**Background**

Cafés and event caterers want to sell hand-poured filter coffee where no trained barista is on duty, and to draw a crowd while doing it. They need a free-standing coffee bar worked by a two-armed robot with a face. The robot pours water, handles filters and dripper, and works in front of the public.

The maker is a small robot builder with a machine shop and a joinery. It builds 50 bars a year.

**Goals**

- Brew 20 cups before filters or water run out.
- Carry 5 kg at each arm's tool plate, with each joint able to turn at 180°/s.
- Reach 600 mm from shoulder to tool plate, and return to a taught point within 0.5 mm.
- Hold a full 600 mL kettle (0.92 kg), also when the power fails.
- Show the state of the order on a screen centred 1.5 to 1.9 m above the floor.
- Cost no more than €40,000 to build.

**Constraints**

- Footprint at most 2.1 x 1.5 m with the arms parked; height at most 2.4 m.
- Worktop 1.0 m high, level with neighbouring counters; it bears 500 N anywhere.
- At most 350 kg dry, rolled into place by two people.
- One 220 V, 16 A socket; at most 3,500 W.
- Tool plates to ISO 9409-1-50-4-M6, so that other grippers fit.
- A bought shop grinder stands on the worktop: 1,300 W, 24 kg, 750 mm high.
- Indoor use, with hot water, steam and coffee grounds. A leaking full water tank must not wet the floor or the electrics.
- Emergency stops within reach at the back and at both front corners.
- At most €20,000 for tooling in all. The printing supplier's chamber is 380 x 284 x 380 mm.

**Design reasoning**

**What the brief loads**

The hard case is an arm stretched level with 5 kg on its tool plate. I estimate 9 kg of arm beyond the shoulder's swing axis, with the common centre 0.56 m out: 14 x 9.81 x 0.56 = 77 N m. Everything from the gears to the post follows from that. The daily load is far smaller: a kettle of 0.92 kg.

**1. Where the arms stand**

Arms on the worktop are simplest. To keep the stations free they would stand at the back, about 400 mm behind the middle. A filter at the right front would then be 927 mm from its shoulder, measured level. Arm and fingers stretched straight reach 641 + 97 + 255 = 993 mm, so the hand could hardly choose its angle. Moved forward, their feet take the brewing area.

I hang both arms from one shoulder block, on a post that curves up from the back. Their roots point outward, 20° forward and 13° down. The filter is now 643 mm away, and the tool plate reaches 641 + 76 = 717 mm with the wrist bent square.

**2. The post**

With both arms stretched forward, the post's foot bears 2 x 14 x 9.81 x 1.01 = 277 N m, plus about 106 for head and shoulders (taken as 30 kg). Square steel tube 70 x 70 x 4 has a section modulus of about 20,600 mm³ with its rounded corners, so the stress is 19 MPa. The size serves stiffness, and leaves a 62 mm way for the harnesses.

Four M8 bolts pass through steel sleeves welded into the frame. The post is thus clamped to steel and not to plywood.

**3. Six joints from three drives**

Planetary gears with 5 arcmin of play would lose 1 mm at 0.7 m, twice the limit. Strain wave gears at 100:1 have almost none, and are hollow. An encoder ring on each output reads the true angle.

| Axis | Needs, N m | Rated / peak |
|---|---|---|
| J1 | 77 x cos 13° = 75 | 80 / 107 |
| J2 | 77 | 80 / 107 |
| J3 | 39 (estimate) | 52 / 107 |
| J4, J5 | 5 x 9.81 x 0.123 = 6; about 9 with hand and gripper | 10 / 36 |
| J6 | little: the load lies on its axis | 10 / 36 |

- J3's drive gives only 52 N m, so J1 and J2 get a larger gear and a longer motor: 1.08 N m x 100 x 0.75 = 81 N m.
- 180°/s is 3,000 rpm at the motor.
- Spring-applied brakes hold 0.8 x 100 = 80 N m at J1 to J3. Gear friction aside, J2 has only 80 - 77 = 3 N m left to stop a loaded arm on its way down in a power cut. J1 and J2 need stronger brakes, sized for that stop and for what the gears bear; they may lengthen the joints.
- Crossed roller bearings in the gear units take the tilting load. Six M5 screws on a 46 mm circle carry J2's peak at 775 N each; an 8.8 screw's preload of about 7 kN grips 1,050 N at a friction of 0.15.

**4. Hollow links**

Milled, the upper arm would start as a 7.6 kg block, and no cutter reaches its inside. All five links are sand cast in A356 round one core, with walls of about 3.5 mm. At 100 of each a year, sand patterns cost far less than dies. Only the seats, and a web in the wrist, are machined. Plates step from J2 and J3 to the next link, under printed caps.

**5. A hand meant to survive grounds**

Racks and slides would clog. Each jaw therefore hangs on two parallel links with plain pins. A swing of 58° opens the jaws by 90 mm.

Two meshing wheels share 2.2 N m, which gives 2.2 / (2 x 0.054) = 20 N a jaw. The kettle weighs 9 N, so at rest friction of 9 / 40 = 0.23 suffices, and the fingers have silicone pads; wet pads on a braking arm are to be tested. The gear motor is of a self-locking kind, to keep its grip without power.

**6. A face without moulds**

A ball of Ø636 has room for a 280 mm wide display close behind a smoked visor. Its front corners lie 303 mm from the ball's centre, 6.5 mm inside the visor.

Eight panel moulds would break the tooling budget. The front is printed in PA12 as eight panels, 3 mm thick, which are bonded on ribs behind the seams. The largest area is parted into brow and crown for the chamber. The back is one formed ABS dome; six screws free it for service.

**7. Filters, water and power**

- **Filters:** 22 stand in a tube. Four cams, kept in step by a ring gear, drop one for each turn of a 0.2 N m gear motor. The stack weighs only 130 g.
- **Water:** a 25 L tank fills 39 kettles down to the end of its level probe, or 29 if it must first fill the empty 6 L boiler. Tanks, pump and boiler stand in one tray, which has about 33 L of room beside the tanks. A splash wall parts them from the electrics.
- **Power:** two arm controllers 880 W, boiler 1,000, grinder 1,300, 24 V supply 270; 3,450 W in all.
- **Stops:** three buttons have the arms braked to rest. Two contactors in series drop 0.5 s later. A loaded arm on its way down may need longer: 14 x 0.56² x 3.14 / (107 - 77) = 0.46 s at J2's peak, before rotors and the spread of its mass count. That stop must be worked out, and the delay or the lowering speed set by it.

**8. The counter**

A plywood carcass would have to carry the post's moment through its joints. A welded frame of 40 x 40 x 2 steel tube carries it directly, and 18 mm plywood lies on top. Under 500 N in the middle of a 656 mm bay, a strip only 200 mm wide would see 7.6 MPa. Four braked castors carry 150 kg each.

**Making**

- Frame and post: sawn or bent tube, welded, powder coated.
- Joint housings, shafts and bearing plates: turned. Bearing, stator and gear seats are bored in one chucking.
- J3's link plates, side plates, knuckles and jaw cheeks: laser-cut aluminium, with their holes made in one set-up or in a jig.
- Station plates, and the stepped plates on J2: milled aluminium.
- Covers, fingers, panels and ribs: sintered nylon, without tools.
- Cabinet: routed plywood and sawn oak slats.
- Sheet boxes and stands: laser-cut and folded.
- Bought: gears, motors, brakes, bearings, encoders, controllers, grinder, boiler, pump, tanks, display, switchgear.

**Cables and hoses**

Each arm's 24 V and data harness rises inside the post and runs from board to board through a 12 mm tube in each joint. The tube turns with the output and guards the wires from the rotor. A short outside cable joins tool plate and gripper. The water hose runs inside the spout.

**Assembly and service**

1. Weld the frame; fit castors, floor, tray and electrics.
2. Screw the stations to the worktop, and the worktop to the frame.
3. Build each joint on the bench as a cartridge.
4. Build each arm in three groups: hand with gripper, forearm, and shoulder to elbow. Thread the crimped wires first, then push them into their plugs. Join the hand to the forearm, and both to the elbow.
5. Screw the arm bases to the post's shoulder block, add the light collars and then the first joints, and slide the arms on. Add pod and ball; plug the head's leads and close its back.
6. Bolt the post down, then fit grinder, panels, doors and aprons.
7. Test earth and stops; teach the stations.

Tanks and grounds bin come out by the rear doors.

**Check against the brief**

| Target | Verdict |
|---|---|
| 20 cups | met: 22 filters, water for at least 29 |
| 5 kg at tool plate | not shown: J2 at 77 of 80 N m and J5 at about 9 of 10 rest on estimated masses. Arm and hand must be weighed, and lightened or given larger drives if they exceed them |
| 180°/s | not shown under full load, even for one joint at a time: J2's 335 W and six brakes' 24 leave 37 of 396 W for motor losses and boards. If these need more, the arm's supply must grow |
| 600 mm reach | met: 717 mm |
| 0.5 mm return | to be tested |
| Kettle held without power | to be tested; the gear motor is of a self-locking kind |
| Screen height | met: about 1.71 m |
| Footprint | met: 1,864 x 1,352 mm over the stop buttons |
| Height, worktop height | met: 2,098 and 1,000 mm |
| 500 N on the worktop | met by calculation in the open bays: 7.6 MPa, where birch plywood breaks at over 30; to be tested beside the hole of the grounds chute |
| 350 kg dry | to be weighed; estimated at 260 to 300 kg without the screens, for which that leaves at least 50 kg. Two people roll 350 kg with about 100 N, at 3% rolling resistance |
| 3,500 W | open: 3,450 W is 15.7 of 16 A only at a power factor of 1, which the grinder's motor lacks. The station controller must keep the boiler off while the grinder runs, which leaves 2,450 W |
| Tool plate standard | met for screw circle, centring bore and dowel; the plate's rim is Ø72 and must be turned down to the standard's Ø63 at its face |
| Grinder | met: it has its own place and relay |
| Hot water, steam, grounds | not shown: the gripper's shell is open at the jaws, near its gears and board. Their protection must be worked out, then tested |
| Leaking tank | met for water that runs down: 33 L for 25. A jet from a tank's side could pass the tray's 80 mm brim: 100 mm below the surface and 100 mm above the brim it carries 2 x √(100 x 100) = 200 mm, and the nearer tank stands 2.5 mm from the brim. Each tank needs a loose sleeve that turns a jet down into the tray and lifts out with the tank, and the tanks must stand further from the brim and from each other to make room for it; to be tested |
| Emergency stops | met: back and both front corners |
| €40,000 to build, €20,000 for tooling | not costed, which must be done before release; shared drives, castings and printed shells serve them |

**Trade-offs and open points**

- 5 kg is meant for the tool plate only. At the fingertips the wrist's rating allows about 2 kg.
- J2 at full torque and speed takes 80 x 3.14 / 0.75 = 335 W, before the motor's own losses, of its arm's 396 W, so the controller slows the other joints.
- In 45 °C air I estimate the large servo boards' transistors just under 130 °C, against a limit of 150. The small boards bear more than 2.2 A only for short moves. Both are to be measured.
- A stretched arm can pass the counter's front edge by more than 200 mm; software must limit it. That alone doesn't protect a customer who reaches for a cup: clear screens must close off the worktop all round, with hatches that open only while the arms stand still. Their height, weight and strength against an arm's blow have to be worked out.
- Gear and motor ratings are catalogue figures, to be confirmed when ordering.

The model that follows still lacks the screens, the stronger brakes, the tank sleeves and the Ø63 rim. I hold back its release until all four are in and the open points above are settled.

design.py (build123d, millimetres) builds the pieces and their assembly, and ends with product, the parts list, where each made piece names the folder of its shop programs. Part 1 of 5:

FILE: design.py
"""Dual-arm pour-over coffee bar: a ball head and two six-axis arms on a post, over a wooden counter with its brewing stations."""

import functools
import math
from collections import defaultdict
from typing import NamedTuple

from build123d import *


# ---------------------------------------------------------------- Counter
WIDTH, HEIGHT, APRON_H = 1800, 1000, 360
DEPTH = 1320
BOARD, PANEL, REBATE = 18, 12, 9  # plywood of top and apron, plywood of the base, depth of the rebates
TUBE, TUBE_WALL = 40, 2  # frame
FRAME_X, FRAME_Y, FRAME_Z = 801, 555, 115  # middle of the corner legs and of the bottom rails
UNDER_TOP = HEIGHT - BOARD
FLOOR_Z = FRAME_Z + TUBE / 2 + PANEL
LEG_L = UNDER_TOP - FRAME_Z - 1.5 * TUBE
BEARER_X, JOIST_X, DOORPOST_X = 145, 270, 230  # rails under the post, rails under the floor, legs beside the doors
TOP_SCREW_X, FLOOR_SCREW_Y = (-740, -380, 380, 740), (-380, 380)
SKIRT_Z, PANEL_TOP, PANEL_SCREW_Z = 55, 680, (175, 610)  # all four screws lie below the apron, so that a panel drops and comes off for service
SLAT_W, SLAT_T, SLAT_L, SLAT_PITCH, CORNER_SLAT_X = 18, 20, 605, 38.4, 821
FRONT_SLATS, SIDE_SLATS = 41, 31
CASTOR_X, CASTOR_Y, WHEEL_D = 690, 490, 75  # far enough inside the skirt to swivel all round
DOOR_GAP, DOOR_TOP, DOOR_SWING, HINGE_L, HINGE_LEAF, CATCH_Z = 2, 635, 160, 500, 20, 500
FAN_X, FAN_Z, FAN_PITCH, FAN_D, FAN_SLOT = 110, 520, 105, 112, 8
INLET_Z, FITTING_WALL = 220, 6  # gland and stop buttons take a wall of 6 at most
STOP_X, STOP_Y, STOP_Z, STOP_H = 400, -450, 880, 32  # one stop button at the back, and one round each front corner

# ---------------------------------------------------------------- Post, pod and ball
POST, POST_WALL, POST_Y, POST_BEND = 70, 4, 520, 210
FOOT_W, FOOT_T, FOOT_Y = 350, 12, (415, 600)
FOOT_BOLT_Y = (440, FRAME_Y)
SLEEVE_D, FOOT_SLEEVE_WALL = 20, 5  # welded into the rails where a bolt or a castor's stem goes in
CASTOR_SLEEVE_L = TUBE - TUBE_WALL
FOOT_SLEEVE_L = CASTOR_SLEEVE_L + BOARD
GUIDE_Z = (1045, 1072)  # screws of the cable guide in the post
SHOULDER_X, SHOULDER_Y, SHOULDER_Z, SPLAY, DROOP = 33, 160, 1440, 20, 13  # middle of each arm's foot; how far its axis points forward and down
BLOCK_FRONT, BLOCK_BACK, BLOCK_BOTTOM, BLOCK_CORNER = 96, 235, 1374, 42
POST_FLANGE, FLANGE_BOLT_X, FLANGE_BOLT_Z = (90, 124, 10), 25, 49
BALL_R, BALL_Y, BALL_Z, SHELL = 318, 172, 1780, 3
NECK_Z, NECK_PLATE_D, NECK_PLATE_T, NECK_OPENING, NECK_SCREW_R = 1507, 296, 4, 230, 126
NECK_SCREWS = [(NECK_SCREW_R * math.cos(math.radians(a)), NECK_SCREW_R * math.sin(math.radians(a))) for a in (55, 125, 235, 305)]
NECK_SCREW_HOLE = 4.8  # ISO 273 coarse for M4, as the neck ring is printed
BLOCK_TOP_SCREWS = [(x, y) for x in (-24, 24) for y in (-45, 25)]
POD_R, POD_Z = 166, 1502.6
POD_SEAM = [(0, -86), (23, -86), (45, -66), (104, -80), (125, -83), (180, -83)]  # half of the stepped seam: across, up from the pod's centre
POD_SCREW_Y, CAMERA_Y = (12, 44), -32
RING_AT, RING_DROOP, RING_D, RING_T = 90, 34, 147, 5  # light ring: along the arm's axis, its slant, diameter, thickness
SEAM_GAP, CROWN_Y = 3, 60
BROW_JOINT = ((8, -11), 60)  # the plane between brow and crown: where it looks, and how far from the centre
RIB_W, RIB_T, RIB_TAB, RIB_GAP = 20, 2.5, 18, 4  # the ribs reach a tab under the back, and end a gap short of each other
SPINE_W, SPINE_H, TAB_SCREW_Y, TAB_BOSS = 2.5, 1.5, 70, (10, 9)  # the tongue that each rib has in its seam, and the boss on its tab
CHIN_RIB_END_Y, BALL_MOUTH = -124, 320  # where the left chin rib ends, and the opening in the lower panels
# Seams of the ball, as (degrees to the right, degrees up)
VISOR_LEFT, VISOR_RIGHT, VISOR_TIP = (-32, -4.5), (28.5, -1), (1.5, -29.5)
LEVEL_SEAM = [(-108, -1), (-70, -3), (-52, -4), VISOR_LEFT, (-13, -4.5), (12, -3), VISOR_RIGHT, (56, 3), (77, 5.5), (108, 7)]
FALLING_SEAM = [(-110, 29), (-85, 27), (-62, 19), (-45, 8), VISOR_LEFT, (-16, -18), VISOR_TIP, (25, -39), (61, -46), (90, -47), (116, -45)]
RISING_SEAM = [(-122, -54), (-85, -55.5), (-43, -51.5), (-13, -39.5), VISOR_TIP, (16.5, -16), VISOR_RIGHT, (36.5, 13), (42, 26), (46, 37.5), (54, 55), (80, 71), (135, 72)]
INSET_SEAM = [(46, 37.5), (54, 41.5), (64, 44), (88, 46), (116, 44)]
VISOR_AIM, VISOR_SIZE, VISOR_T = (0, -15), (300, 150), 2.9
VISOR_WINDOW = [(-26.5, -6.3), (-1, -5.6), (23.8, -3.2), (13.5, -15.8), (1.6, -26.8), (-13.5, -17.3)]  # corner, middle of the edge, corner, ...
EYES = {"left": ((-38, 12.7), 58), "right": ((46, 15), 35)}  # middle and length of each slit
BUTTONS, BUTTON = [(38, 4), (40, -3.5)], (20, 17)
DISPLAY, DISPLAY_R = (280, 120, 8), 254

# ---------------------------------------------------------------- Arms
J2_HEIGHT, J3_ACROSS, J3_ALONG, J4_ACROSS, J5_ALONG, J6_ACROSS, J6_ALONG = 267, 53.5, 284.5, 77.5, 342.5, 76, 97
POSE = {"left": (2, -40, -28, -22, 44, 12), "right": (1, -54, -16, 17, 44, -3)}
RANGES = ((-360, 360), (-118, 120), (-225, 11), (-360, 360), (-97, 180), (-360, 360))
RATIO, JOINT_SPEED, PAYLOAD = 100, 180, 5


class Drive(NamedTuple):
    """The inside of one size of joint cartridge; its z runs toward the output, from the face that sits on the link."""
    name: str
    gear_d: float  # the gear unit's fixed ring: diameter, height, screw circle, screws
    gear_h: float
    bolt_circle: float
    bolt: float
    bolt_l: float
    output_d: float  # its output ring: diameter, height of the face, screw circle, screws
    output_z: float
    output_circle: float
    output_screw: float
    spline_d: float  # the flexible cup: diameter, and the height of its floor
    cup_z: float
    sleeve_d: float  # pilot in the link, and the depth of the link's rim
    rim: float
    stator_d: float
    stator_bore: float
    stator_l: float
    board_d: float
    lead_d: float  # each of the motor's three leads, and how far from the axis and from each other they meet the board
    lead_r: float
    lead_pitch: float
    rated: float  # N m at the joint
    peak: float
    brake: float  # N m at the motor


# Each gear unit is built round a catalogue long-cup component set, with the crossed roller bearing round the cup: size 20 is 70 x 21.5, size 14 is 50 x 17.5.
# Size 25 is 85 x 24 and fills its band, so its bearing stands ahead of the cup, in a nose on the fixed ring.
LARGE = Drive("Large", 80, 20, 73, 4, 35, 58, 35, 46, 5, 51, 24.5, 65, 10, 60, 38, 30, 63, 2.1, 27.3, 9, 52, 107, 0.8)  # size 20, J3
SHOULDER = LARGE._replace(name="Shoulder", gear_d=85, gear_h=15, bolt_circle=75, bolt_l=30, output_z=47, spline_d=62, cup_z=35.5, stator_l=42, rated=80)  # size 25, J1 and J2
SMALL = Drive("Small", 65, 18, 59, 3, 30, 46, 33, 39, 3, 36, 22, 53, 7, 50, 30, 18, 50, 1.3, 20.5, 4.5, 10, 36, 0.25)  # size 14, J4 to J6
NOSE_D, NOSE_FLUTE = 72, 7.5  # the nose of a size 25 unit, and the flutes in it for its screws' heads
NOSE_L = SHOULDER.output_z - LARGE.output_z  # by so much J1 reaches back under its collar, and J2 forward under its link cap
FIT, BOND, PRESS = 0.04, 0.05, 0.02  # off a pilot's diameter; play of a bonded seat; off the hole that holds a dowel
BEARING_BORE, BEARING_D, BEARING_W, BEARING_LIP = 17, 26, 5, 23.5  # 6803-2RS, with contact seals
BEARING_SEAT, JOURNAL = BEARING_D + 0.02, BEARING_BORE + 0.01  # the inner rings are pressed; the front outer ring is bonded, and the rear one floats
WAVE_SPRING = (25.8, 22, 1)  # behind the rear bearing: outside, bore, fitted height
THRUST_RING = (19.8, 17.1)  # between the front bearing's inner ring and the wave generator: outside, bore
SHAFT_SEAL, SEAL_HUB = (16, 3), (22, 3.5)  # between wave generator and harness tube, and the hub that holds it: diameter, length
FLOOR, GEAR_Z, CAM_Z, REAR_WALL = 3, 6, (7, 15), 7
ROTOR_SEAT, SHAFT_BORE, SHAFT_FLAT, SHAFT_TAIL = 20, 13, 7.8, 13
HARNESS_TUBE, HARNESS_WALL, HARNESS_D, PILOT_D, PILOT_H, DOWEL = 12, 0.5, 5, 24, 3, 3
BRAKE_D, BRAKE_L, BRAKE_PILOT, SPACER_L, BRAKE_THREAD, LEAD_R = 50, 10, 1.5, 8, 6.5, 20.5
SINK_BORE, SINK_ARC, SINK_BOSS = 35, (-128, 160), 5  # the heat sink between brake and board: its bore, from and to in degrees, and the bosses under the board
GAP_PAD_ARC, GAP_PAD_T, GAP_PAD_FITTED = (-110, SINK_ARC[1]), 1, 0.8  # the thermal pad on it
TAIL_BUSH_H = 2.6  # its collar, behind the board
PCB_HOLE, PCB_T, PCB_CIRCLE, PLUG_ANGLE, BRAKE_LEAD_ANGLE = 14, 1.6, 42, 60, 145
MOTOR_TRACK_R, OUTPUT_TRACK_R = 14.5, 9.5  # where the board reads the two encoder rings
BARREL, ROOT, FOREARM, WRIST = 86, 90, 78, 72  # diameters at J2 and J3, at J1, at J4, and at J5 and J6
NARROW_BAND, BAND_GAP = 14, 1
GEAR_CASE = SHOULDER.gear_d + 2  # J1's housing under its collar, and the band of J2, which stands 0.5 proud of its barrel
J1_BAND, BARREL_RIM, J4_SEAT, J5_SEAT = 146, 44, 130, 27
J1_SEAT, J1_TURN = J1_BAND - NOSE_L, 30  # J1's cartridge is turned so that the collar's screw passes between two of its own
J6_SEAT = J6_ALONG - 28 - SMALL.output_z
TOOL_FLANGE_L = J6_ALONG - J6_SEAT - SMALL.output_z
BASE_D, BASE_FOOT, BASE_FOOT_T, BASE_CIRCLE = 84, 126, 10, 110
COLLAR_SCREW_Z, COLLAR_LUG = 127, 3  # the screw on top of each shoulder collar, and the wall under its head
COLLAR_D, RIM_TRIM = RING_D - 7, 1  # the shoulder collar at the light ring, and what comes off its radius so that it ends in a land
HUB_H, WEB = 12, 6
PLATE_Y, PLATE_T, PLATE_SPAN, CAP_H, CAP_WALL, COLUMN_CIRCLE = BARREL_RIM + LARGE.output_z, 12, 110, 29, 2.5, 70
CAP_SCREWS = [(PLATE_SPAN / 2, y) for y in (-29, 29)]
DECK_Z, DECK_END, DECK_CHAMFER, NOSE_RECESS = NOSE_L + 8, 49, 7, NOSE_D + 1  # the shoulder plate's raised end, and the recess under it
CHANNEL_W, CHANNEL_DEPTH, CHANNEL_ANGLE = 10, 4, -30  # for the harness, across the raised end between two screws
DOWEL_SLOT = 4  # length of the link plate's slot for the column's second dowel
UPPER_COLUMN = Vector(8, 0, math.sqrt(PLATE_SPAN ** 2 - 8 ** 2))
ELBOW_COLUMN = Vector(J4_ACROSS, 0, -math.sqrt(PLATE_SPAN ** 2 - J4_ACROSS ** 2))
UPPER_TUBE = Vector(J3_ACROSS, 0, J3_ALONG) - UPPER_COLUMN
CAST_WALL, CAST_FILLET, STOCK = 3.5, 2.2, 1.5  # the links' wall, their inside corners, and the machining stock in their seats
WRIST_CAP_SEAT, WRIST_WEB_TOP = 47, SMALL.output_z - J5_SEAT + WEB
TOOL_CIRCLE, TOOL_PILOT, TOOL_DOWEL = 50, 31.5, 6  # ISO 9409-1-50-4-M6
SOCKET_Z, SOCKET_PITCH, SPOT_FACE = 14, 0.5, (15, 1)  # M8 x 0.5 panel socket, IEC 61076-2-104, and the flat that it seals on
FUSE_L = 14

# ---------------------------------------------------------------- Grippers: z from the tool flange to the tips, y across the jaws
MOUNT_D, MOUNT_T, MOUNT_BAR = 70, 7, 15
GAP, SIDE_T, LINK_T, CHEEK_T, CHEEK_X, PIN = 9.5, 3, 8, 3, 4.2, 4  # half the room between the side plates
OUTER_PIVOT, INNER_PIVOT, SWING = Vector(22, 52), Vector(8, 76), Vector(2, 54)
KNUCKLE_ELBOW, KNUCKLE_CREST, KNUCKLE_SCREWS = Vector(29, 53), Vector(9, 62), (7.5, 16)
GRIP_RANGE = 58
MODULE, WHEEL_TEETH, PINION_TEETH, FACE, BACKLASH = 1, 44, 17, 5, 0.1
PINION_AT = Vector(3, OUTER_PIVOT.Y - math.sqrt((MODULE * (WHEEL_TEETH + PINION_TEETH) / 2) ** 2 - (OUTER_PIVOT.X - 3) ** 2))
GRIP_MOTOR_D, GRIP_MOTOR_EARS, GRIP_BOARD_D, GRIP_BOARD_Z, GRIP_SPACER_L = 25, 17, 50, 71, 4
GRIP_MOTOR_BACK = 20  # how far the gear motor stands out behind the rear side plate
GRIP_SHAFT, KEY_W, KEYWAY_W, KEYWAY_R = 6, 1.98, 2.06, 4  # key 2 x 2 in a D10 keyway, DIN 6885
PAD_T, PAD_W = 1, 20  # silicone on the fingers
MOUNT_SCREWS = [(y, 11) for y in (-22, 22)]
COVER_SCREWS = [(k * y, z) for k in (-1, 1) for y, z in ((32, 27), (40, 53), (40, 78))]
COVER_OUTLINE, COVER_X, COVER_WALL, COVER_SEAT = [(37, 7.4), (51, 52), (51, 103)], 23, 2, 17.5
COVER_SLOTS, COVER_SLOT = [(y, 98.5) for y in (-16, 16)], (15, 3)
FINGER_SCREWS, GLAND_X, GLAND_Z = [(11, 143), (11, 154)], 44, 30
LEAD_HOLE, LEAD_HOLE_D = (-21, 20.5), 8

# ---------------------------------------------------------------- Stations: the middle of each on the worktop
STATION_T, STATION_CORNER, STATION_CHAMFER, RECESS = 10, 48, 3, 3
KETTLE_AT, KETTLE_PLATE, KETTLE_SEAT_Y, SPOUT_Y = Vector(-653, -100, HEIGHT), (190, 190), -30, 62
SPOUT_D, SPOUT_WALL, SPOUT_H, SPOUT_BEND, SPOUT_REACH = 28, 1.5, 248, 45, 116
CUP_AT, CUP_PLATE = Vector(-356, -430, HEIGHT), (178, 178)
BREW_AT, BREW_PLATE, PAD_Y, DRAIN_Y, DRAIN_D = Vector(6, -385, HEIGHT), (170, 320), -70, 80, 110
GUTTER = (PAD_Y + 50, DRAIN_Y - 45, 16, 5)  # from the scale's recess to the drain: from, to, width, depth
HOOD_RIM = (26.5, 55)  # the arc that blunts the rim of the drain hood's rounded sides: lowest height, radius
STAND_AT, STAND_PLATE = Vector(364, -470, HEIGHT), (160, 160)
LEG_D, LEG_FOOT_X, LEG_HEAD_X, LEG_RISE, STAND_RING_T = 22, 63, 35, 98, 8
HOLDER_AT, HOLDER_SIZE, HOLDER_BASE_T, HOLDER_POST_X, HOLDER_POST_D, HOLDER_POST_L = Vector(668, -440, HEIGHT), 205, 15, 110, 35, 181
HOLDER_H, HOLDER_NECK, HOLDER_TUBE, HOLDER_TUBE_WALL, HOLDER_TUBE_L = 64, 90, 130, 3, 218
# The filter feed in the holder, with heights from the holder's underside
FILTER_R, FILTER_NECK_R, FILTER_RIM, FILTER_PITCH, FILTER_CONE, FILTERS, STACK_Z = 59, 53, 5, 8, (51, 110), 22, 30
HOLDER_WALL, HOLDER_FLOOR, HOLDER_SEAM, GUIDE_R, GUIDE_WALL, RUN = 3, 4, 8, 60.5, 2.5, 0.3
FEED_MODULE, RING_TEETH, CAM_TEETH, FEED_FACE, FEED_BACKLASH = 1.5, 92, 17, 8, 0.2
FEED_R, FEED_TOP = FEED_MODULE * (RING_TEETH + CAM_TEETH) / 2, HOLDER_FLOOR + FEED_FACE + 2 * RUN
CAM_R, CAM_HUB, CAM_TOP, CAM_PIN, LEDGE, BLADE = FEED_R - FILTER_NECK_R - 1.5, 16, 39, 5, (-120, 90), (60, 240)  # ledge and blade: from, to, in degrees from the stack
FEED_MOTOR, FEED_EARS, FEED_MOTOR_Z, FEED_SHAFT_FLAT = (25, 36), 21, 16, 2.5
HOLDER_SCREWS, HOLDER_LEAD_X = [(0, -93), *((k * x, y) for k in (-1, 1) for x, y in ((91, -32), (91, 32), (36, 91)))], HOLDER_POST_X - 12.5
GRINDER_AT, GRINDER_AXIS_Z, HOPPER_Z, HOPPER_H = Vector(666, -90, HEIGHT), 408, 490, 250
RECESSES = {"Kettle plate": [(KETTLE_SEAT_Y, 98, RECESS)], "Cup plate": [(0, 104, RECESS)], "Brew plate": [(PAD_Y, 120, RECESS), (DRAIN_Y, DRAIN_D, STATION_T)],
            "Stand plate": [(0, 98, RECESS)], "Holder base": [(0, 130, 6)]}  # y, diameter, depth
STATION_SCREWS = {"Kettle plate": [(x, KETTLE_SEAT_Y) for x in (-35, 35)], "Cup plate": [(-35, 0), (35, 0)], "Brew plate": [(x, PAD_Y) for x in (-45, 45)],
                  "Stand plate": [(0, -40), (0, 40)], "Holder base": [(0, -50), (0, 50)]}

# ---------------------------------------------------------------- Inside the cabinet: length, width, height, and place on the floor
UNITS = {"Arm controller": ((285, 135, 101), [(40, 260), (40, 60)]), "Computer": ((180, 130, 55), [(540, -10)]), "Main breaker": ((60, 110, 95), [(260, 470)]),
         "Boiler": ((200, 200, 380), [(-620, -330)]), "Pump": ((150, 70, 70), [(-350, -150)]), "Water filter": ((90, 90, 280), [(-330, -380)]), "Valve block": ((110, 45, 70), [(-640, -110)])}
WET_UNITS = ("Boiler", "Pump", "Water filter", "Valve block")
TRAY_AT, TRAY, TRAY_WALL = (-475, 0), (600, 1000, 80), 2.5  # it holds a whole tankful
TANK, TANK_NECK, TANK_X, TANK_Y = (230, 360, 340), (60, 25), (-655, -420), 305  # fresh and waste water
WET_STAND_AT, WET_STAND, WET_STAND_SHEET = (-475, -265), (560, 420, 85), 4
TRAY_Z = FLOOR_Z + TRAY_WALL
WET_Z, TANK_TOP = TRAY_Z + WET_STAND[2], TRAY_Z + TANK[2] + TANK_NECK[1]
LEAK_SENSOR_AT, SPLASH_X, SPLASH_WALL = (-260, 40), -168, (1040, 520, 30)  # the wall: length, height, flanges
BOX_AT, BOX, BOX_SHEET = (480, -340), (480, 220, 130), 1.5
BOX_GLANDS, BOX_EARTH_X, BOX_GROMMETS, BOX_ENTRY_Z = (-210, -174, -138, -102, -66), -15, (45, 95, 145, 195), 45  # mains cords, earth stud, 24 V and signal leads
RAIL_L = 440
RAIL_UNITS = {"Terminal block": (24, [-206]), "Contactor": (45, [-169, -122]), "Heater relay": (18, [-88]), "Grinder relay": (18, [-68]), "Safety relay": (45, [-34]),
              "Power supply": (63, [23]), "Fuse block": (24, [69]), "Station controller": (72, [120]), "Ethernet switch": (35, [176])}

PITCH = {2.5: 0.45, 3: 0.5, 4: 0.7, 5: 0.8, 6: 1, 8: 1.25, 12: 1.75}
CLEARANCE = {2.5: 2.7, 3: 3.4, 4: 4.5, 5: 5.5, 6: 6.6, 8: 9}
EDGE = 0.5  # chamfer on cut edges that a hand meets
UP, DOWN = (Align.CENTER, Align.CENTER, Align.MIN), (Align.CENTER, Align.CENTER, Align.MAX)


# ================================================================ Features that many pieces share
class Holes(NamedTuple):
    """Like holes in one face, whose z points out of the piece. kind: drill, ream, tap, or blind tap (drilled three pitches deeper)."""
    face: Plane
    points: list
    d: float
    depth: float
    kind: str = "drill"
    sink: float = 0  # diameter of a 90 degree countersink
    fine: float = 0  # pitch of a fine thread

    @property
    def pitch(self):
        return self.fine or PITCH[self.d]


def circle_of(diameter, count, first=0):
    return [(diameter / 2 * math.cos(a), diameter / 2 * math.sin(a)) for a in (math.radians(first + 360 * k / count) for k in range(count))]


def level(z, up=True):
    """A plane at that height that looks up or down."""
    return Plane((0, 0, z), (1, 0, 0), (0, 0, 1 if up else -1))


def radial(face, diameter, z, count, first=0):
    """Planes round a cylinder that stands on face, looking outward."""
    return [Plane(face.location * Rot(0, 0, first + 360 * k / count) * Pos(diameter / 2, 0, z) * Rot(0, 90, 0)) for k in range(count)]


def drill(patterns):
    for holes in patterns:
        with Locations(holes.face.offset(0.5)), Locations(*holes.points):
            Cylinder(holes.d / 2, holes.depth + 0.5, align=DOWN, mode=Mode.SUBTRACT)
            if holes.kind == "blind tap":
                Cylinder((holes.d - holes.pitch) / 2, holes.depth + 3 * holes.pitch + 0.5, align=DOWN, mode=Mode.SUBTRACT)
            if holes.sink:
                Cone(1, holes.sink / 2 + 0.5, holes.sink / 2 - 0.5, align=DOWN, mode=Mode.SUBTRACT)


def outline(points):
    """A polygon; a third number breaks that corner: positive a chamfer, negative a radius."""
    with BuildSketch(mode=Mode.PRIVATE) as sketch:
        with BuildLine():
            Polyline(*[p[:2] for p in points], close=True)
        make_face()
        for x, y, size in (p for p in points if len(p) > 2):
            corner = vertices().sort_by_distance((x, y, 0))[0]
            chamfer(corner, size) if size > 0 else fillet(corner, -size)
    return sketch.sketch


def turn(points, on=Plane.XY, mode=Mode.ADD):
    """Revolves (radius, z) points about the z of a plane."""
    revolve((on * (Plane.XZ * outline(points))).faces(), Axis(on.origin, on.z_dir), mode=mode)


def tube(outer, inner, z0, z1, edge=0.3):
    turn([(inner / 2, z0, edge), (outer / 2, z0, edge), (outer / 2, z1, edge), (inner / 2, z1, edge)])


def rod(d, z0, z1, at=(0, 0), mode=Mode.ADD):
    with Locations((*at, z0)):
        Cylinder(d / 2, z1 - z0, align=UP, mode=mode)


def block(x0, x1, y0, y1, z0, z1, mode=Mode.ADD):
    with Locations((x0, y0, z0)):
        Box(x1 - x0, y1 - y0, z1 - z0, align=Align.MIN, mode=mode)


def mirrored(half):
    """A symmetric polygon from its half at positive x."""
    return [*half, *((-p[0], *p[1:]) for p in reversed(half) if p[0])]


def slot_between(a, b, width):
    a, b = Vector(*a), Vector(*b)
    with Locations((a + b) / 2):
        SlotCenterToCenter((b - a).length, width, rotation=math.degrees(math.atan2((b - a).Y, (b - a).X)))


def folded(path, width, sheet):
    """A strip bent along (x, z) points of its middle, with an inner radius of one thickness."""
    with BuildPart() as strip:
        with BuildSketch(Plane.XZ):
            with BuildLine():
                FilletPolyline(*path, radius=1.5 * sheet)
            trace(line_width=sheet)
        extrude(amount=width / 2, both=True)
    return strip.part


# ================================================================ Standard parts
HEADS = {"ISO4762": {2.5: (4.5, 2.5, 2), 3: (5.5, 3, 2.5), 4: (7, 4, 3), 5: (8.5, 5, 4), 6: (10, 6, 5), 8: (13, 8, 6)},  # head diameter, height, key
         "ISO10642": {3: (6.72, 1.86, 2), 4: (8.96, 2.48, 2.5), 5: (11.2, 3.1, 3), 6: (13.44, 3.72, 4), 8: (17.92, 4.96, 5)},
         "ISO7380": {4: (7.6, 2.2, 2.5), 5: (9.5, 2.75, 3), 6: (10.5, 3.3, 4), 8: (14, 4.4, 5)},
         "TAPPING": {2.9: (5.5, 2.4, 1.5), 4.2: (8, 3.5, 2), 4.8: (9.1, 4, 2.5)}}


def make_screw(standard, d, length):
    head, high, key = HEADS[standard][d]
    top = 0 if standard == "ISO10642" else high
    tip = [(0, -length), (0.1 * d, -length), (d / 2, 0.8 * d - length)] if standard == "TAPPING" else [(0, -length), (d / 2, -length, 0.12 * d)]
    crown = {"ISO4762": [(d / 2, 0), (head / 2, 0), (head / 2, high, 0.1 * d)], "ISO10642": [(d / 2, -high), (head / 2, 0)],
             "ISO7380": [(d / 2, 0), (head / 2, 0), (head / 2, 0.15 * high), (0.4 * head, 0.65 * high), (0.22 * head, high)],
             "TAPPING": [(d / 2, 0), (head / 2, 0), (head / 2, high, -0.5 * high)]}[standard]
    with BuildPart() as screw:
        turn([*tip, *crown, (0, top)])
        with BuildSketch(level(top)):
            RegularPolygon(key / 2, 6, major_radius=False)
        extrude(amount=-0.55 * high, mode=Mode.SUBTRACT)
    return screw.part


def make_dowel(d, length):
    with BuildPart() as dowel:
        turn([(0, 0), (d / 2, 0, 0.1 * d), (d / 2, length, 0.1 * d), (0, length)])
    return dowel.part


def make_lock_nut(d):
    flats, high, collar = {4: (7, 3.2, 5), 5: (8, 4.7, 6.2), 8: (13, 6.8, 9.2)}[d]
    with BuildPart() as nut:
        with BuildSketch():
            RegularPolygon(flats / 2, 6, major_radius=False)
        extrude(amount=high)
        turn([(0, high), (0.47 * flats, high), (0.4 * flats, collar), (0, collar)])
        rod(d, 0, collar, mode=Mode.SUBTRACT)
    return nut.part


LUG_T, LUG_L, LUG_BARREL = 1, 21, 5


def make_earth_lug(d):
    """A ring terminal whose barrel points along x."""
    with BuildPart() as lug:
        rod(2 * d, 0, LUG_T)
        block(0, LUG_L - 8, -2, 2, 0, LUG_T)
        with Locations((LUG_L - 5, 0, LUG_BARREL / 2 + 0.1)):
            Cylinder(LUG_BARREL / 2, 10, rotation=(0, 90, 0))
        rod(d + 0.4, 0, LUG_T, mode=Mode.SUBTRACT)
    return lug.part


WASHER = (10, 5.3, 1)  # ISO 7089, M5


def make_washer():
    with BuildPart() as washer:
        tube(*WASHER[:2], 0, WASHER[2], 0.1)
    return washer.part


TOOTHED = {4: (8, 4.3, 0.5), 5: (10, 5.3, 0.6), 8: (15, 8.4, 0.8)}  # DIN 6798 A: outside, bore, thickness


def make_toothed_washer(d):
    with BuildPart() as washer:
        with BuildSketch():
            Circle(TOOTHED[d][0] / 2)
            Circle(TOOTHED[d][1] / 2, mode=Mode.SUBTRACT)
            with PolarLocations(TOOTHED[d][0] / 2, 10):
                Rectangle(d / 2, 0.4, mode=Mode.SUBTRACT)
        extrude(amount=TOOTHED[d][2])
    return washer.part


def make_cable_bush(hole, wall):
    """A barbed nylon bush that is pressed into a hole, down to its collar"""
    with BuildPart() as bush:
        turn([(hole / 2 - wall, -2.8), (hole / 2 - 0.3, -2.8), (hole / 2 + 0.1, -1.4), (hole / 2, -1.4), (hole / 2, 0), (hole / 2 + 1.5, 0), (hole / 2 + 1.5, 1, -0.5), (hole / 2 - wall, 1, -0.6)])
    return bush.part


def make_insert():
    with BuildPart() as insert:
        tube(5, 4, -8, 0, 0.1)
    return insert.part


def make_sleeve(outer, inner, length):
    with BuildPart() as sleeve:
        rod(outer, 0, length)
        rod(inner, 0, length, mode=Mode.SUBTRACT)
    return sleeve.part


# ================================================================ Joint cartridges
def rear(drive):
    """z of the housing's rear face."""
    return -(drive.stator_l + 2 + REAR_WALL)


def board_z(drive):
    return rear(drive) - BRAKE_L - SPACER_L


def brake_screws(sense=1):
    return circle_of(PCB_CIRCLE, 3, 90 * sense)


def housing_holes(drive):
    floor, back = level(0, False), level(rear(drive), False)
    return [Holes(floor, circle_of(drive.bolt_circle, 6), CLEARANCE[drive.bolt], FLOOR + 0.5), Holes(floor, circle_of(drive.bolt_circle, 1, -30), DOWEL + 0.03, FLOOR + 0.5, "ream"),
            Holes(back, brake_screws(-1), 2.5, REAR_WALL + 0.5, "tap"), Holes(back, [(-LEAD_R, 0)], math.ceil(2.2 * drive.lead_d + 0.5), REAR_WALL + 0.5)]


def band_marks(band_d, band_l, band_z=0):
    """Dimples in the bands of J1 to J3, by which the joint's zero is set; they go through the thin band of J2."""
    return [Holes(face, [(0, 0)], 3, 1.2 if band_d == GEAR_CASE else 1) for face in radial(level(band_z), band_d, band_l / 2, 3, 60 - (J1_TURN if band_d == ROOT else 0))]


def housing(drive, band_d, band_l, band_z=0):
    """The silver band, with the seat of the gear unit, and behind it the sleeve for stator and rear bearing, whose rim centres the brake. band_z: where the band begins."""
    gear, stator, sleeve, back = drive.gear_d / 2, (drive.stator_d + BOND) / 2, (drive.sleeve_d - FIT) / 2, rear(drive)
    top, seat = band_z + band_l, band_z + GEAR_Z + 5
    foot = [(GEAR_CASE / 2, 0, 0.6), (GEAR_CASE / 2, band_z)] if band_z else []
    mouth = [(gear, top, 0.4)] if band_d == GEAR_CASE else [(gear + 0.4, top, 0.4), (gear + 0.4, seat + 1), (gear, seat)]
    with BuildPart() as part:
        turn([(BEARING_LIP / 2, back, 0.3), (BRAKE_D / 2, back), (BRAKE_D / 2, back - BRAKE_PILOT, 0.3), (sleeve, back - BRAKE_PILOT, 0.6), (sleeve, 0), *foot, (band_d / 2, band_z, 0.4), (band_d / 2, top, 0.4),
              *mouth, (gear, FLOOR), (stator, FLOOR, 0.4), (stator, -1 - drive.stator_l),
              (stator - 2, -1 - drive.stator_l), (stator - 2, back + REAR_WALL), (BEARING_SEAT / 2, back + REAR_WALL, 0.4), (BEARING_SEAT / 2, back + 1), (BEARING_LIP / 2, back + 1)])
        drill(housing_holes(drive) + ([] if drive is SMALL else band_marks(band_d, band_l, band_z)))
    return part.part


def make_root_housing():
    return housing(SHOULDER, ROOT, NARROW_BAND, NOSE_L)


def make_shoulder_housing():
    return housing(SHOULDER, GEAR_CASE, LARGE.output_z - BAND_GAP)


def make_barrel_housing():
    return housing(LARGE, BARREL, LARGE.output_z - BAND_GAP)


def make_forearm_housing():
    return housing(SMALL, FOREARM, SMALL.output_z - BAND_GAP)


def make_wrist_housing():
    return housing(SMALL, WRIST, NARROW_BAND - BAND_GAP)


def make_tool_housing():
    return housing(SMALL, WRIST, SMALL.output_z - BAND_GAP)


def bearing_plate_holes(drive):
    return [Holes(level(GEAR_Z), circle_of(drive.bolt_circle, 6), CLEARANCE[drive.bolt], GEAR_Z - FLOOR + 0.5)]


def bearing_plate(drive):
    """Carries the rotor's front bearing, whose seals shut the gear's grease off from the motor."""
    rim = (drive.gear_d - FIT) / 2
    with BuildPart() as plate:
        turn([(BEARING_SEAT / 2, 0, 0.4), (16, 0, 0.4), (16, FLOOR), (rim, FLOOR, 0.5), (rim, GEAR_Z, 0.3), (BEARING_LIP / 2, GEAR_Z, 0.3), (BEARING_LIP / 2, BEARING_W), (BEARING_SEAT / 2, BEARING_W)])
        drill(bearing_plate_holes(drive))
    return plate.part


def make_shoulder_bearing_plate():
    return bearing_plate(SHOULDER)


def make_large_bearing_plate():
    return bearing_plate(LARGE)


def make_small_bearing_plate():
    return bearing_plate(SMALL)


def shaft_flats(drive):
    """Where the wave generator and the brake disc take their torque."""
    return [(CAM_Z[0] - 0.5, CAM_Z[1]), (rear(drive) - SHAFT_TAIL, rear(drive))]


def rotor_shaft(drive):
    journal, seat, collar, tail = JOURNAL / 2, (ROTOR_SEAT - BOND) / 2, 1 - drive.stator_l, rear(drive) - SHAFT_TAIL
    with BuildPart() as shaft:
        turn([(SHAFT_BORE / 2, tail), (journal, tail, 0.4), (journal, collar - 3), (seat, collar - 3), (seat, collar - 2), (11.5, collar - 2, 0.3), (11.5, collar, 0.3),
              (seat, collar), (seat, 0, 0.3), (journal, 0), (journal, CAM_Z[1], 0.4), (SHAFT_BORE / 2, CAM_Z[1])])
        for z0, z1 in shaft_flats(drive):
            block(SHAFT_FLAT, 10, -10, 10, z0, z1, Mode.SUBTRACT)
    return shaft.part


def make_shoulder_rotor_shaft():
    return rotor_shaft(SHOULDER)


def make_large_rotor_shaft():
    return rotor_shaft(LARGE)


def make_small_rotor_shaft():
    return rotor_shaft(SMALL)


def make_thrust_ring():
    """When the load drives the gear, the wave generator pushes out of its cup: this ring passes that thrust to the front bearing."""
    return make_sleeve(*THRUST_RING, CAM_Z[0] - BEARING_W)


def harness_tube_span(drive):
    return board_z(drive) - PCB_T, drive.output_z + PILOT_H


def harness_tube(drive):
    """Turns with the output: it guards the harness from the rotor, and carries the output's encoder ring. Its tail runs in a bush in the board."""
    with BuildPart() as part:
        rod(HARNESS_TUBE, *harness_tube_span(drive))
        rod(HARNESS_TUBE - 2 * HARNESS_WALL, *harness_tube_span(drive), mode=Mode.SUBTRACT)
    return part.part


def make_shoulder_harness_tube():
    return harness_tube(SHOULDER)


def make_large_harness_tube():
    return harness_tube(LARGE)


def make_small_harness_tube():
    return harness_tube(SMALL)


def ring_board(d):
    with BuildPart() as board:
        with BuildSketch():
            Circle(d / 2)
            Circle(PCB_HOLE / 2, mode=Mode.SUBTRACT)
            with PolarLocations(PCB_CIRCLE / 2, 3):
                Circle(CLEARANCE[2.5] / 2, mode=Mode.SUBTRACT)
        extrude(amount=PCB_T)
    return board.part


def make_large_servo_board():
    return ring_board(LARGE.board_d)


def make_small_servo_board():
    return ring_board(SMALL.board_d)


def make_gripper_board():
    return ring_board(GRIP_BOARD_D)


def flatted_bore(z0, z1):
    with BuildSketch(level(z0), mode=Mode.PRIVATE) as bore:
        Circle((JOURNAL + 0.03) / 2)
        with Locations((SHAFT_FLAT + 0.03, 0)):
            Rectangle(5, 20, align=(Align.MIN, Align.CENTER), mode=Mode.SUBTRACT)
    extrude(bore.sketch, z1 - z0, mode=Mode.SUBTRACT)


def make_stator(drive):
    """Laminated stack with twelve teeth, between its potted end turns."""
    outer, bore, z0, z1 = drive.stator_d / 2, drive.stator_bore / 2, -1 - drive.stator_l, -1
    with BuildPart() as stator:
        turn([(bore, z0 + 3), (bore + 1, z0 + 3), (bore + 1, z0 + 0.5, 1), (outer - 2.5, z0 + 0.5), (outer - 2.5, z0), (outer, z0, 0.5), (outer, z1 - 3, 0.3),
              (outer - 2, z1 - 3), (outer - 2, z1, 1), (bore + 1, z1, 1), (bore + 1, z1 - 3), (bore, z1 - 3)])
        with PolarLocations(bore, 12), Locations((0, 0, z0)):
            Box(1.6, 2, drive.stator_l, align=UP, mode=Mode.SUBTRACT)
    return stator.part


def make_rotor(drive):
    with BuildPart() as rotor:
        tube(drive.stator_bore - 1, ROTOR_SEAT, 1 - drive.stator_l, -3, 0.4)
    return rotor.part


def make_circular_spline(drive):
    """The gear unit's fixed part: rigid spline and outer ring of the crossed roller bearing."""
    rim, teeth, race, top = (drive.gear_d - FIT) / 2, drive.spline_d / 2 + 0.7, drive.output_d / 2 + 0.2, GEAR_Z + drive.gear_h
    with BuildPart() as ring:
        turn([(teeth, GEAR_Z), (rim, GEAR_Z, 0.5), (rim, top, 0.3), (race + 2.3, top), (race + 2.3, top - 3), (race, top - 3), (race, CAM_Z[1] + 0.5), (teeth, CAM_Z[1] + 0.5)])
        drill([Holes(level(top), circle_of(drive.bolt_circle, 6), drive.bolt + 0.4, drive.gear_h + 1)])
    return ring.part


def seal_z(drive):
    """The end of the gear unit's fixed ring."""
    return drive.output_z - BAND_GAP if drive is SHOULDER else GEAR_Z + drive.gear_h


def make_shoulder_circular_spline():
    """The fixed part of a size 25 unit: rigid spline, and the nose that reaches past the cup to the outer ring of the crossed roller bearing."""
    rim, teeth, race = (SHOULDER.gear_d - FIT) / 2, SHOULDER.spline_d / 2 + 0.7, SHOULDER.output_d / 2 + 0.2
    flange, ceiling, top = GEAR_Z + SHOULDER.gear_h, SHOULDER.cup_z + 1.5, seal_z(SHOULDER)
    with BuildPart() as ring:
        turn([(teeth, GEAR_Z), (rim, GEAR_Z, 0.5), (rim, flange, 0.3), (NOSE_D / 2, flange), (NOSE_D / 2, top, 0.5), (race + 2.3, top), (race + 2.3, top - 3), (race, top - 3),
              (race, ceiling), (teeth + 0.6, ceiling), (teeth + 0.6, CAM_Z[1] + 1), (teeth, CAM_Z[1] + 1)])
        screws = circle_of(SHOULDER.bolt_circle, 6)
        drill([Holes(level(top), screws, NOSE_FLUTE, top - flange), Holes(level(flange), screws, SHOULDER.bolt + 0.4, SHOULDER.gear_h + 1)])
    return ring.part


def output_holes(drive):
    return Holes(level(drive.output_z), circle_of(drive.output_circle, 6), drive.output_screw, min(drive.rim + 1, drive.output_z - drive.cup_z - 1), "tap")


def make_flexspline(drive):
    """The gear unit's output: flexible cup, inner ring of the crossed roller bearing, and the pilot for the next link."""
    cup, ring, pilot, bore = drive.spline_d / 2, drive.output_d / 2, (PILOT_D - FIT) / 2, (HARNESS_TUBE + BOND) / 2
    ring_z = drive.cup_z + 0.8 if drive is SHOULDER else CAM_Z[1] + 1
    with BuildPart() as output:
        turn([(cup - 0.3, CAM_Z[0]), (cup + 0.5, CAM_Z[0]), (cup + 0.5, ring_z), (ring, ring_z), (ring, drive.output_z, 0.5), (pilot, drive.output_z),
              (pilot, drive.output_z + PILOT_H, 0.5), (bore, drive.output_z + PILOT_H, 0.3), (bore, drive.cup_z), (cup - 0.3, drive.cup_z)])
        drill([output_holes(drive), Holes(level(drive.output_z), circle_of(drive.output_circle, 1, 30), DOWEL - PRESS, 5)])
    return output.part


def make_wave_generator(drive):
    with BuildPart() as cam:
        with BuildSketch(level(CAM_Z[0])):
            Ellipse(drive.spline_d / 2 - 0.4, drive.spline_d / 2 - 1)
        extrude(amount=CAM_Z[1] - CAM_Z[0])
        flatted_bore(*CAM_Z)
        tube(SEAL_HUB[0], SHAFT_SEAL[0], CAM_Z[1], CAM_Z[1] + SEAL_HUB[1], 0.2)
    return cam.part


def make_shaft_seal():
    """As it is before fitting: the lip is 0.3 smaller than the harness tube, the rim 0.2 larger than its seat."""
    lip, seat, top = HARNESS_TUBE / 2 - 0.15, SHAFT_SEAL[0] / 2 + 0.1, SHAFT_SEAL[1]
    with BuildPart() as seal:
        turn([(lip + 0.6, 0), (seat, 0), (seat, top), (seat - 0.6, top), (seat - 0.6, 0.9), (lip + 1, 0.9), (lip + 0.6, top - 0.5), (lip, top - 0.7)])
    return seal.part


def make_wave_spring():
    return make_sleeve(*WAVE_SPRING)


def make_lip_seal(drive):
    """As it is before fitting: the lip is 0.5 smaller than the output ring, the rim 0.3 larger than its seat."""
    lip, seat, top = drive.output_d / 2 - 0.25, drive.output_d / 2 + 2.65, seal_z(drive)
    with BuildPart() as seal:
        turn([(seat, top), (lip + 0.8, top), (lip, top - 2.2), (lip + 0.7, top - 2.4), (lip + 1.3, top - 0.9), (seat - 0.7, top - 0.9), (seat - 0.7, top - 3), (seat, top - 3)])
    return seal.part

def make_bearing_inner():
    with BuildPart() as ring:
        turn([(BEARING_BORE / 2, 0, 0.3), (9.95, 0), (9.95, 1.5), (10.9, 1.9), (10.9, BEARING_W - 1.9), (9.95, BEARING_W - 1.5), (9.95, BEARING_W), (BEARING_BORE / 2, BEARING_W, 0.3)])
    return ring.part


def make_bearing_outer():
    with BuildPart() as ring:
        turn([(10.2, 0), (BEARING_D / 2, 0, 0.3), (BEARING_D / 2, BEARING_W, 0.3), (10.2, BEARING_W), (10.2, BEARING_W - 1.5), (11, BEARING_W - 1.85), (11, 1.85), (10.2, 1.5)])
    return ring.part


def brake_magnet_holes():
    return Holes(level(-BRAKE_L, False), circle_of(PCB_CIRCLE, 3), 2.5, BRAKE_THREAD, "tap")


def make_brake_magnet():
    """Coil, springs and armature; z = 0 lies on the housing's rear face. Its notches leave room over the motor's plug and its own."""
    with BuildPart() as magnet:
        turn([(9.25, -BRAKE_L), ((BRAKE_D - FIT) / 2, -BRAKE_L, 0.5), ((BRAKE_D - FIT) / 2, 0, 0.5), (17.8, 0), (17.8, -3.5), (9.25, -3.5)])
        drill([Holes(level(0), brake_screws(), CLEARANCE[2.5], BRAKE_L + 1), brake_magnet_holes()])
        block(-BRAKE_D, 2.2 - LEAD_R, -6.5, 6.5, -BRAKE_L, 0, Mode.SUBTRACT)
        with PolarLocations(LEAD_R + 2, 1, BRAKE_LEAD_ANGLE), Locations((0, 0, -BRAKE_L)):
            Box(8, 5, 6, align=UP, mode=Mode.SUBTRACT)
    return magnet.part


def sink_arc(start, end, height):
    """A part of the ring that lies round the motor's encoder."""
    section = outline([(SINK_BORE / 2, 0), (BRAKE_D / 2, 0), (BRAKE_D / 2, height), (SINK_BORE / 2, height)])
    revolve((Rot(0, 0, start) * (Plane.XZ * section)).faces(), Axis.Z, end - start)


def heat_sink_holes():
    """For the board's screws, and for the heads of the brake's, which locate it."""
    return [Holes(level(0, False), circle_of(PCB_CIRCLE, 3), CLEARANCE[2.5], SPACER_L + 0.5), Holes(level(0, False), brake_screws(), 4.8, 3, sink=5.4)]


def make_heat_sink():
    """Carries the servo board on three bosses, and leads its heat through the brake's body to the housing. It is open at the plugs of motor and brake; z = 0 lies on the brake."""
    with BuildPart() as sink:
        sink_arc(*SINK_ARC, SPACER_L - GAP_PAD_FITTED)
        with PolarLocations(PCB_CIRCLE / 2, 3):
            Cylinder(SINK_BOSS / 2, SPACER_L, align=UP)
        drill(heat_sink_holes())
    return sink.part


def make_thermal_pad():
    """As it is before the board squeezes it by a fifth."""
    with BuildPart() as pad:
        sink_arc(*GAP_PAD_ARC, GAP_PAD_T)
        drill([Holes(level(GAP_PAD_T), circle_of(PCB_CIRCLE, 3), SINK_BOSS + 0.3, GAP_PAD_T)])
    return pad.part


def make_tail_bush():
    """Slit, it clips into the board's hole, and keeps the output's encoder ring centred on its sensor; z = 0 is the board's outer face."""
    bore, hole = HARNESS_TUBE / 2 + 0.03, PCB_HOLE / 2
    with BuildPart() as bush:
        turn([(bore, -PCB_T - 1.2, 0.3), (hole - 0.3, -PCB_T - 1.2), (hole + 0.1, -PCB_T), (hole, -PCB_T), (hole, 0), (hole + 0.9, 0), (hole + 0.9, TAIL_BUSH_H, -0.5), (bore, TAIL_BUSH_H, 0.3)])
        block(-PCB_HOLE, 0, -0.4, 0.4, -PCB_T - 2, TAIL_BUSH_H, Mode.SUBTRACT)
    return bush.part


def make_harness_grommet():
    """It goes round the threaded harness; pressed into the tail bush, it grips the wires and keeps their twist off the plug."""
    with BuildPart() as grommet:
        turn([(HARNESS_D / 2, 0.4), (HARNESS_TUBE / 2 + 0.15, 0.4, 0.3), (HARNESS_TUBE / 2 + 0.15, TAIL_BUSH_H), (PCB_HOLE / 2, TAIL_BUSH_H),
              (PCB_HOLE / 2, TAIL_BUSH_H + 0.8), (HARNESS_D / 2, TAIL_BUSH_H + 0.8, -1.5)])
    return grommet.part


def make_brake_disc():
    with BuildPart() as disc:
        rod(35, -3.3, -0.5)
        flatted_bore(-4, 0)
    return disc.part


def make_motor_encoder_ring():
    """On the shaft's tail; z = 0 is the housing's rear face."""
    face, outer, bore = 2 - BRAKE_L - SPACER_L, MOTOR_TRACK_R + 2, (JOURNAL + BOND) / 2
    with BuildPart() as ring:
        turn([(bore, -BRAKE_L - 0.5, 0.3), (outer, -BRAKE_L - 0.5, 0.3), (outer, face, 0.3), (outer - 4.5, face), (outer - 4.5, -SHAFT_TAIL), (bore, -SHAFT_TAIL)])
    return ring.part


def make_output_encoder_ring():
    with BuildPart() as ring:
        tube(2 * OUTPUT_TRACK_R + 3.5, HARNESS_TUBE + BOND, 2 - BRAKE_L - SPACER_L, -SHAFT_TAIL - 0.5)
    return ring.part


# ================================================================ Links
class Seat(NamedTuple):
    """A machined end of a casting: its face (z outward), the outside diameter there, the bore, how deep it is bored and how deep the rim reaches."""
    face: Plane
    outer: float
    bore: float
    depth: float
    rim: float
    holes: list
    edge: float = 0  # chamfer on the face's outer edge


class Casting(NamedTuple):
    """A link lying in its parting plane. barrels along y: (x, diameter, back, rim, corner radius). neck: sections (x0, y0, x1, y1, half height, fullness)."""
    barrels: list
    neck: list
    blend: float
    seats: list


def cartridge_seat(drive, outer, origin, outward, harness):
    """Takes a cartridge, turned so that its board's inlet plug looks toward the harness."""
    face = Plane(Plane(origin, harness, outward).location * Rot(0, 0, PLUG_ANGLE))
    return Seat(face, outer, drive.sleeve_d, drive.rim + 0.5, drive.rim, [Holes(face, circle_of(drive.bolt_circle, 6), drive.bolt, drive.rim + 0.5, "tap"),
                                                                          Holes(face, circle_of(drive.bolt_circle, 1, 30), DOWEL - PRESS, drive.rim + 0.5, "ream")])


def column_seat(along):
    """Takes the link plate, which runs in that direction."""
    face = Plane((0, PLATE_Y, 0), along, (0, 1, 0))
    return Seat(face, BARREL, 61, LARGE.rim + 0.5, LARGE.rim, [Holes(face, circle_of(COLUMN_CIRCLE, 6), 4, LARGE.rim + 0.5, "tap"),
                                                               Holes(face, circle_of(COLUMN_CIRCLE, 2, 90), DOWEL - PRESS, LARGE.rim + 0.5, "ream")], EDGE)


def hub_seat(outer, origin, outward, depth, screw):
    """Slides over a hub, and is held by six countersunk screws."""
    face = Plane(origin, (0, 1, 0), outward)
    return Seat(face, outer, outer - 8, depth, depth + CAST_WALL,
                [Holes(p, [(0, 0)], CLEARANCE[screw], 4.5, sink=HEADS["ISO10642"][screw][0] + 0.8) for p in radial(face, outer, HUB_H / 2 - depth, 6, 30)])


def lying(origin, along):
    """A casting's place in its link, whose y is the barrels' axis."""
    return Plane(origin, along, Vector(along).cross(Vector(0, 1, 0)))


UPPER_LYING, ELBOW_LYING, ALONG_Z = lying(UPPER_COLUMN, UPPER_TUBE), lying(ELBOW_COLUMN, (0, 0, -1)), lying((0, 0, 0), (0, 0, 1))
SKIRT_X = J1_BAND + NARROW_BAND + BAND_GAP - J2_HEIGHT
STUB_X = J4_SEAT + ELBOW_COLUMN.Z
CUFF_X = J5_ALONG - J4_SEAT - SMALL.output_z
WRIST_SKIRT_Y = NARROW_BAND - J5_SEAT - 0.5


def upright(x, y0, y1, half, fullness=2):
    return x, y0, x, y1, half, fullness


SHOULDER_LINK = Casting(
    [(0, BARREL, -44, BARREL_RIM, 24)],
    [upright(SKIRT_X, -45, 45, 45), upright(-96, -45, 45, 45), upright(-86, -45, 45, 45), upright(-74, -44.5, 44.5, 44.5), upright(-58, -43, 38, 42),
     upright(-40, -41.5, 31, 39), upright(-20, -41, 28, 38), upright(0, -41, 28, 37.5)], 10,
    [cartridge_seat(SHOULDER, BARREL, (0, BARREL_RIM, 0), (0, 1, 0), (-1, 0, 0)), hub_seat(ROOT, (SKIRT_X, 0, 0), (-1, 0, 0), SHOULDER.output_z - NOSE_L - NARROW_BAND - BAND_GAP + HUB_H, 4)])
UPPER_ARM = Casting(
    [(0, BARREL, -44, PLATE_Y, 24), (UPPER_TUBE.length, BARREL, -44, BARREL_RIM, 24)],
    [upright(0, -41, 36, 37), upright(30, -41, 36, 37), upright(60, -40.5, 35, 37), upright(90, -39.5, 32, 35.5), upright(120, -39.5, 30, 35),
     upright(150, -40.5, 30, 36), upright(UPPER_TUBE.length, -41, 30, 36)], 10,
    [column_seat(UPPER_LYING.to_local_coords(UPPER_COLUMN * 2)), cartridge_seat(LARGE, BARREL, (UPPER_TUBE.length, BARREL_RIM, 0), (0, 1, 0), (-1, 0, 0))])
ELBOW_LINK = Casting(
    [(0, BARREL, -42, PLATE_Y, 24)],
    [upright(STUB_X, -39, 39, 39), upright(38, -39, 39, 39), upright(20, -39, 38, 38), upright(0, -39, 37, 37)], 7,
    [column_seat(ELBOW_LYING.to_local_coords(ELBOW_COLUMN * 2)), cartridge_seat(SMALL, FOREARM, (STUB_X, 0, 0), (1, 0, 0), (0, 1, 0))])
FOREARM_LINK = Casting(
    [(0, WRIST, -87, -J5_SEAT, 16)],
    [upright(CUFF_X, -39, 39, 39), upright(172, -39, 39, 39), upright(164, -39.5, 39, 39), (154, -42, 152, 37.5, 39, 2), (143, -48, 137, 28, 38.5, 2.2), (131, -58, 126, 4, 37, 2.5),
     (118, -68, 116, -23, 35, 2.8), (102, -76, 99, -44, 33.5, 3), (80, -82, 78, -53, 32.5, 3), upright(55, -84, -56, 31.5, 3), upright(28, -84, -56, 29, 3), upright(0, -84, -56, 27, 3)], 14,
    [cartridge_seat(SMALL, WRIST, (0, -J5_SEAT, 0), (0, 1, 0), (1, 0, 0)), hub_seat(FOREARM, (CUFF_X, 0, 0), (1, 0, 0), HUB_H, 3)])


def oval(centre, u, v, below, above, half, fullness):
    """A section that reaches below and above its centre along u, and half to each side along v."""
    points = []
    for c, s in circle_of(2, 24):
        reach = (abs(c) ** fullness + abs(s) ** fullness) ** (-1 / fullness)
        points.append(centre + u * (reach * c * (above if c > 0 else below)) + v * (reach * s * half))
    return Face(Wire([Edge.make_spline(points, periodic=True, parameters=list(range(25)))]))


def neck(rows, inset):
    """Where the outline runs at a steep slant to a section, that end is set in further, so that the wall stays even."""
    ends, sections = [(Vector(x0, y0), Vector(x1, y1)) for x0, y0, x1, y1, *_ in rows], []
    for k, ((a, b), (*_, half, fullness)) in enumerate(zip(ends, rows)):
        way = (b - a).normalized()
        slants = [way.cross((q - p).normalized()).length for p, q in zip(ends[max(k - 1, 0)], ends[min(k + 1, len(rows) - 1)])]
        sections.append(oval((a + b) / 2, way, Vector(0, 0, 1), *[(b - a).length / 2 - inset / (1 if slant > 0.9 else slant) for slant in slants], half - inset, fullness))
    loft(sections)


def barrel(on, d, back, rim, corner, inset, crown=0.035):
    """A round-ended barrel along the z of a plane; its back is crowned for draft."""
    r = d / 2 - inset
    turn([(0, back + inset), (r, back + inset + crown * r, inset - corner), (r, rim), (0, rim)], on)


def along_y(x):
    return Plane((x, 0, 0), (0, 0, -1), (0, 1, 0))


def link_skin(link):
    with BuildPart() as skin:
        for x, *sizes in link.barrels:
            barrel(along_y(x), *sizes, 0)
        neck(link.neck, 0)
        lofted = faces().filter_by(GeomType.BSPLINE).edges()
        fillet([e for e in lofted if any(e.is_same(o) for f in faces() if f.geom_type not in (GeomType.BSPLINE, GeomType.PLANE) for o in f.edges())], link.blend)
    return skin.part


def cored(seat):
    """Leaves the seat's rim standing in a link's room, with stock in its bore."""
    with Locations(seat.face.offset(1)):
        Cylinder(seat.outer / 2, seat.rim + 1, align=DOWN, mode=Mode.SUBTRACT)
        Cylinder(seat.bore / 2 - STOCK, seat.rim + 3, align=DOWN)
    under_rim = seat.face.from_local_coords((0, 0, -seat.rim))
    corner = [e for e in edges().filter_by(GeomType.CIRCLE) if e.is_closed and (e.arc_center - under_rim).length < 0.01 and e.radius > seat.bore / 2 + CAST_FILLET]
    if corner:
        fillet(corner, CAST_FILLET)


def link_room(link):
    with BuildPart() as room:
        for x, *sizes in link.barrels:
            barrel(along_y(x), *sizes, CAST_WALL)
        neck(link.neck, CAST_WALL)
        for seat in link.seats:
            cored(seat)
    return room.part


def machine(seat):
    r = seat.bore / 2
    turn([(0, 0.5), (r + 1, 0.5), (r, -0.5), (r, -seat.depth), (0, -seat.depth)], seat.face, Mode.SUBTRACT)
    if seat.edge:
        rim = seat.outer / 2
        turn([(rim - seat.edge - 1, 1), (rim + 1, 1), (rim + 1, -seat.edge - 1)], seat.face, Mode.SUBTRACT)
    drill(seat.holes)


def cast_link(skin, room, seats):
    with BuildPart() as link:
        add(skin)
        add(room, mode=Mode.SUBTRACT)
        for seat in seats:
            machine(seat)
    return link.part


def make_shoulder_link():
    return cast_link(link_skin(SHOULDER_LINK), link_room(SHOULDER_LINK), SHOULDER_LINK.seats)


def make_upper_arm():
    return cast_link(link_skin(UPPER_ARM), link_room(UPPER_ARM), UPPER_ARM.seats)


def make_elbow_link():
    return cast_link(link_skin(ELBOW_LINK), link_room(ELBOW_LINK), ELBOW_LINK.seats)


def make_forearm():
    return cast_link(link_skin(FOREARM_LINK), link_room(FOREARM_LINK), FOREARM_LINK.seats)


def output_pattern(drive, face, depth, sense=1):
    """Screw and dowel holes of a piece that sits on a gear unit's output."""
    return [Holes(face, circle_of(drive.output_circle, 6), CLEARANCE[drive.output_screw], depth), Holes(face, circle_of(drive.output_circle, 1, 30 * sense), DOWEL + 0.03, depth, "ream")]


# The wrist link is parted at y = 0: J5 runs along its y, J6 along its z.
WRIST_INLET = along_y(0).offset(WRIST_WEB_TOP - WEB)
WRIST_TOP = Seat(along_y(0).offset(WRIST / 2), WRIST - 22, WRIST_CAP_SEAT, WRIST / 2 - WRIST_WEB_TOP, CAST_WALL, output_pattern(SMALL, WRIST_INLET.offset(WEB), WEB + 0.5))
WRIST_SKIRT = Seat(Plane((0, WRIST_SKIRT_Y, 0), (0, 0, -1), (0, -1, 0)), WRIST - 1, SMALL.gear_d + 1, WRIST_WEB_TOP - WEB - WRIST_SKIRT_Y, 0, [])
WRIST_OUTLET = cartridge_seat(SMALL, WRIST, (J6_ACROSS, 0, -J6_SEAT), (0, 0, -1), (-1, 1, 0))
TOOL_BARREL = Plane((J6_ACROSS, 0, 0), (0, -1, 0), (0, 0, -1))


def wrist_bridge(inset):
    loft([oval(Vector(x, 0, 0), Vector(0, 1, 0), Vector(0, 0, 1), 11 - inset, 34 - inset, 31.5 - inset, 3.5) for x in (0, J6_ACROSS)])


def wrist_skin():
    r = WRIST / 2
    with BuildPart() as skin:
        turn([(0, WRIST_SKIRT_Y), (r - 0.35, WRIST_SKIRT_Y), (r, 0), (r - 0.9, r, -9), (0, r)], along_y(0))
        barrel(TOOL_BARREL, WRIST, -36, J6_SEAT, 13, 0, 0.09)
        wrist_bridge(0)
    return skin.part
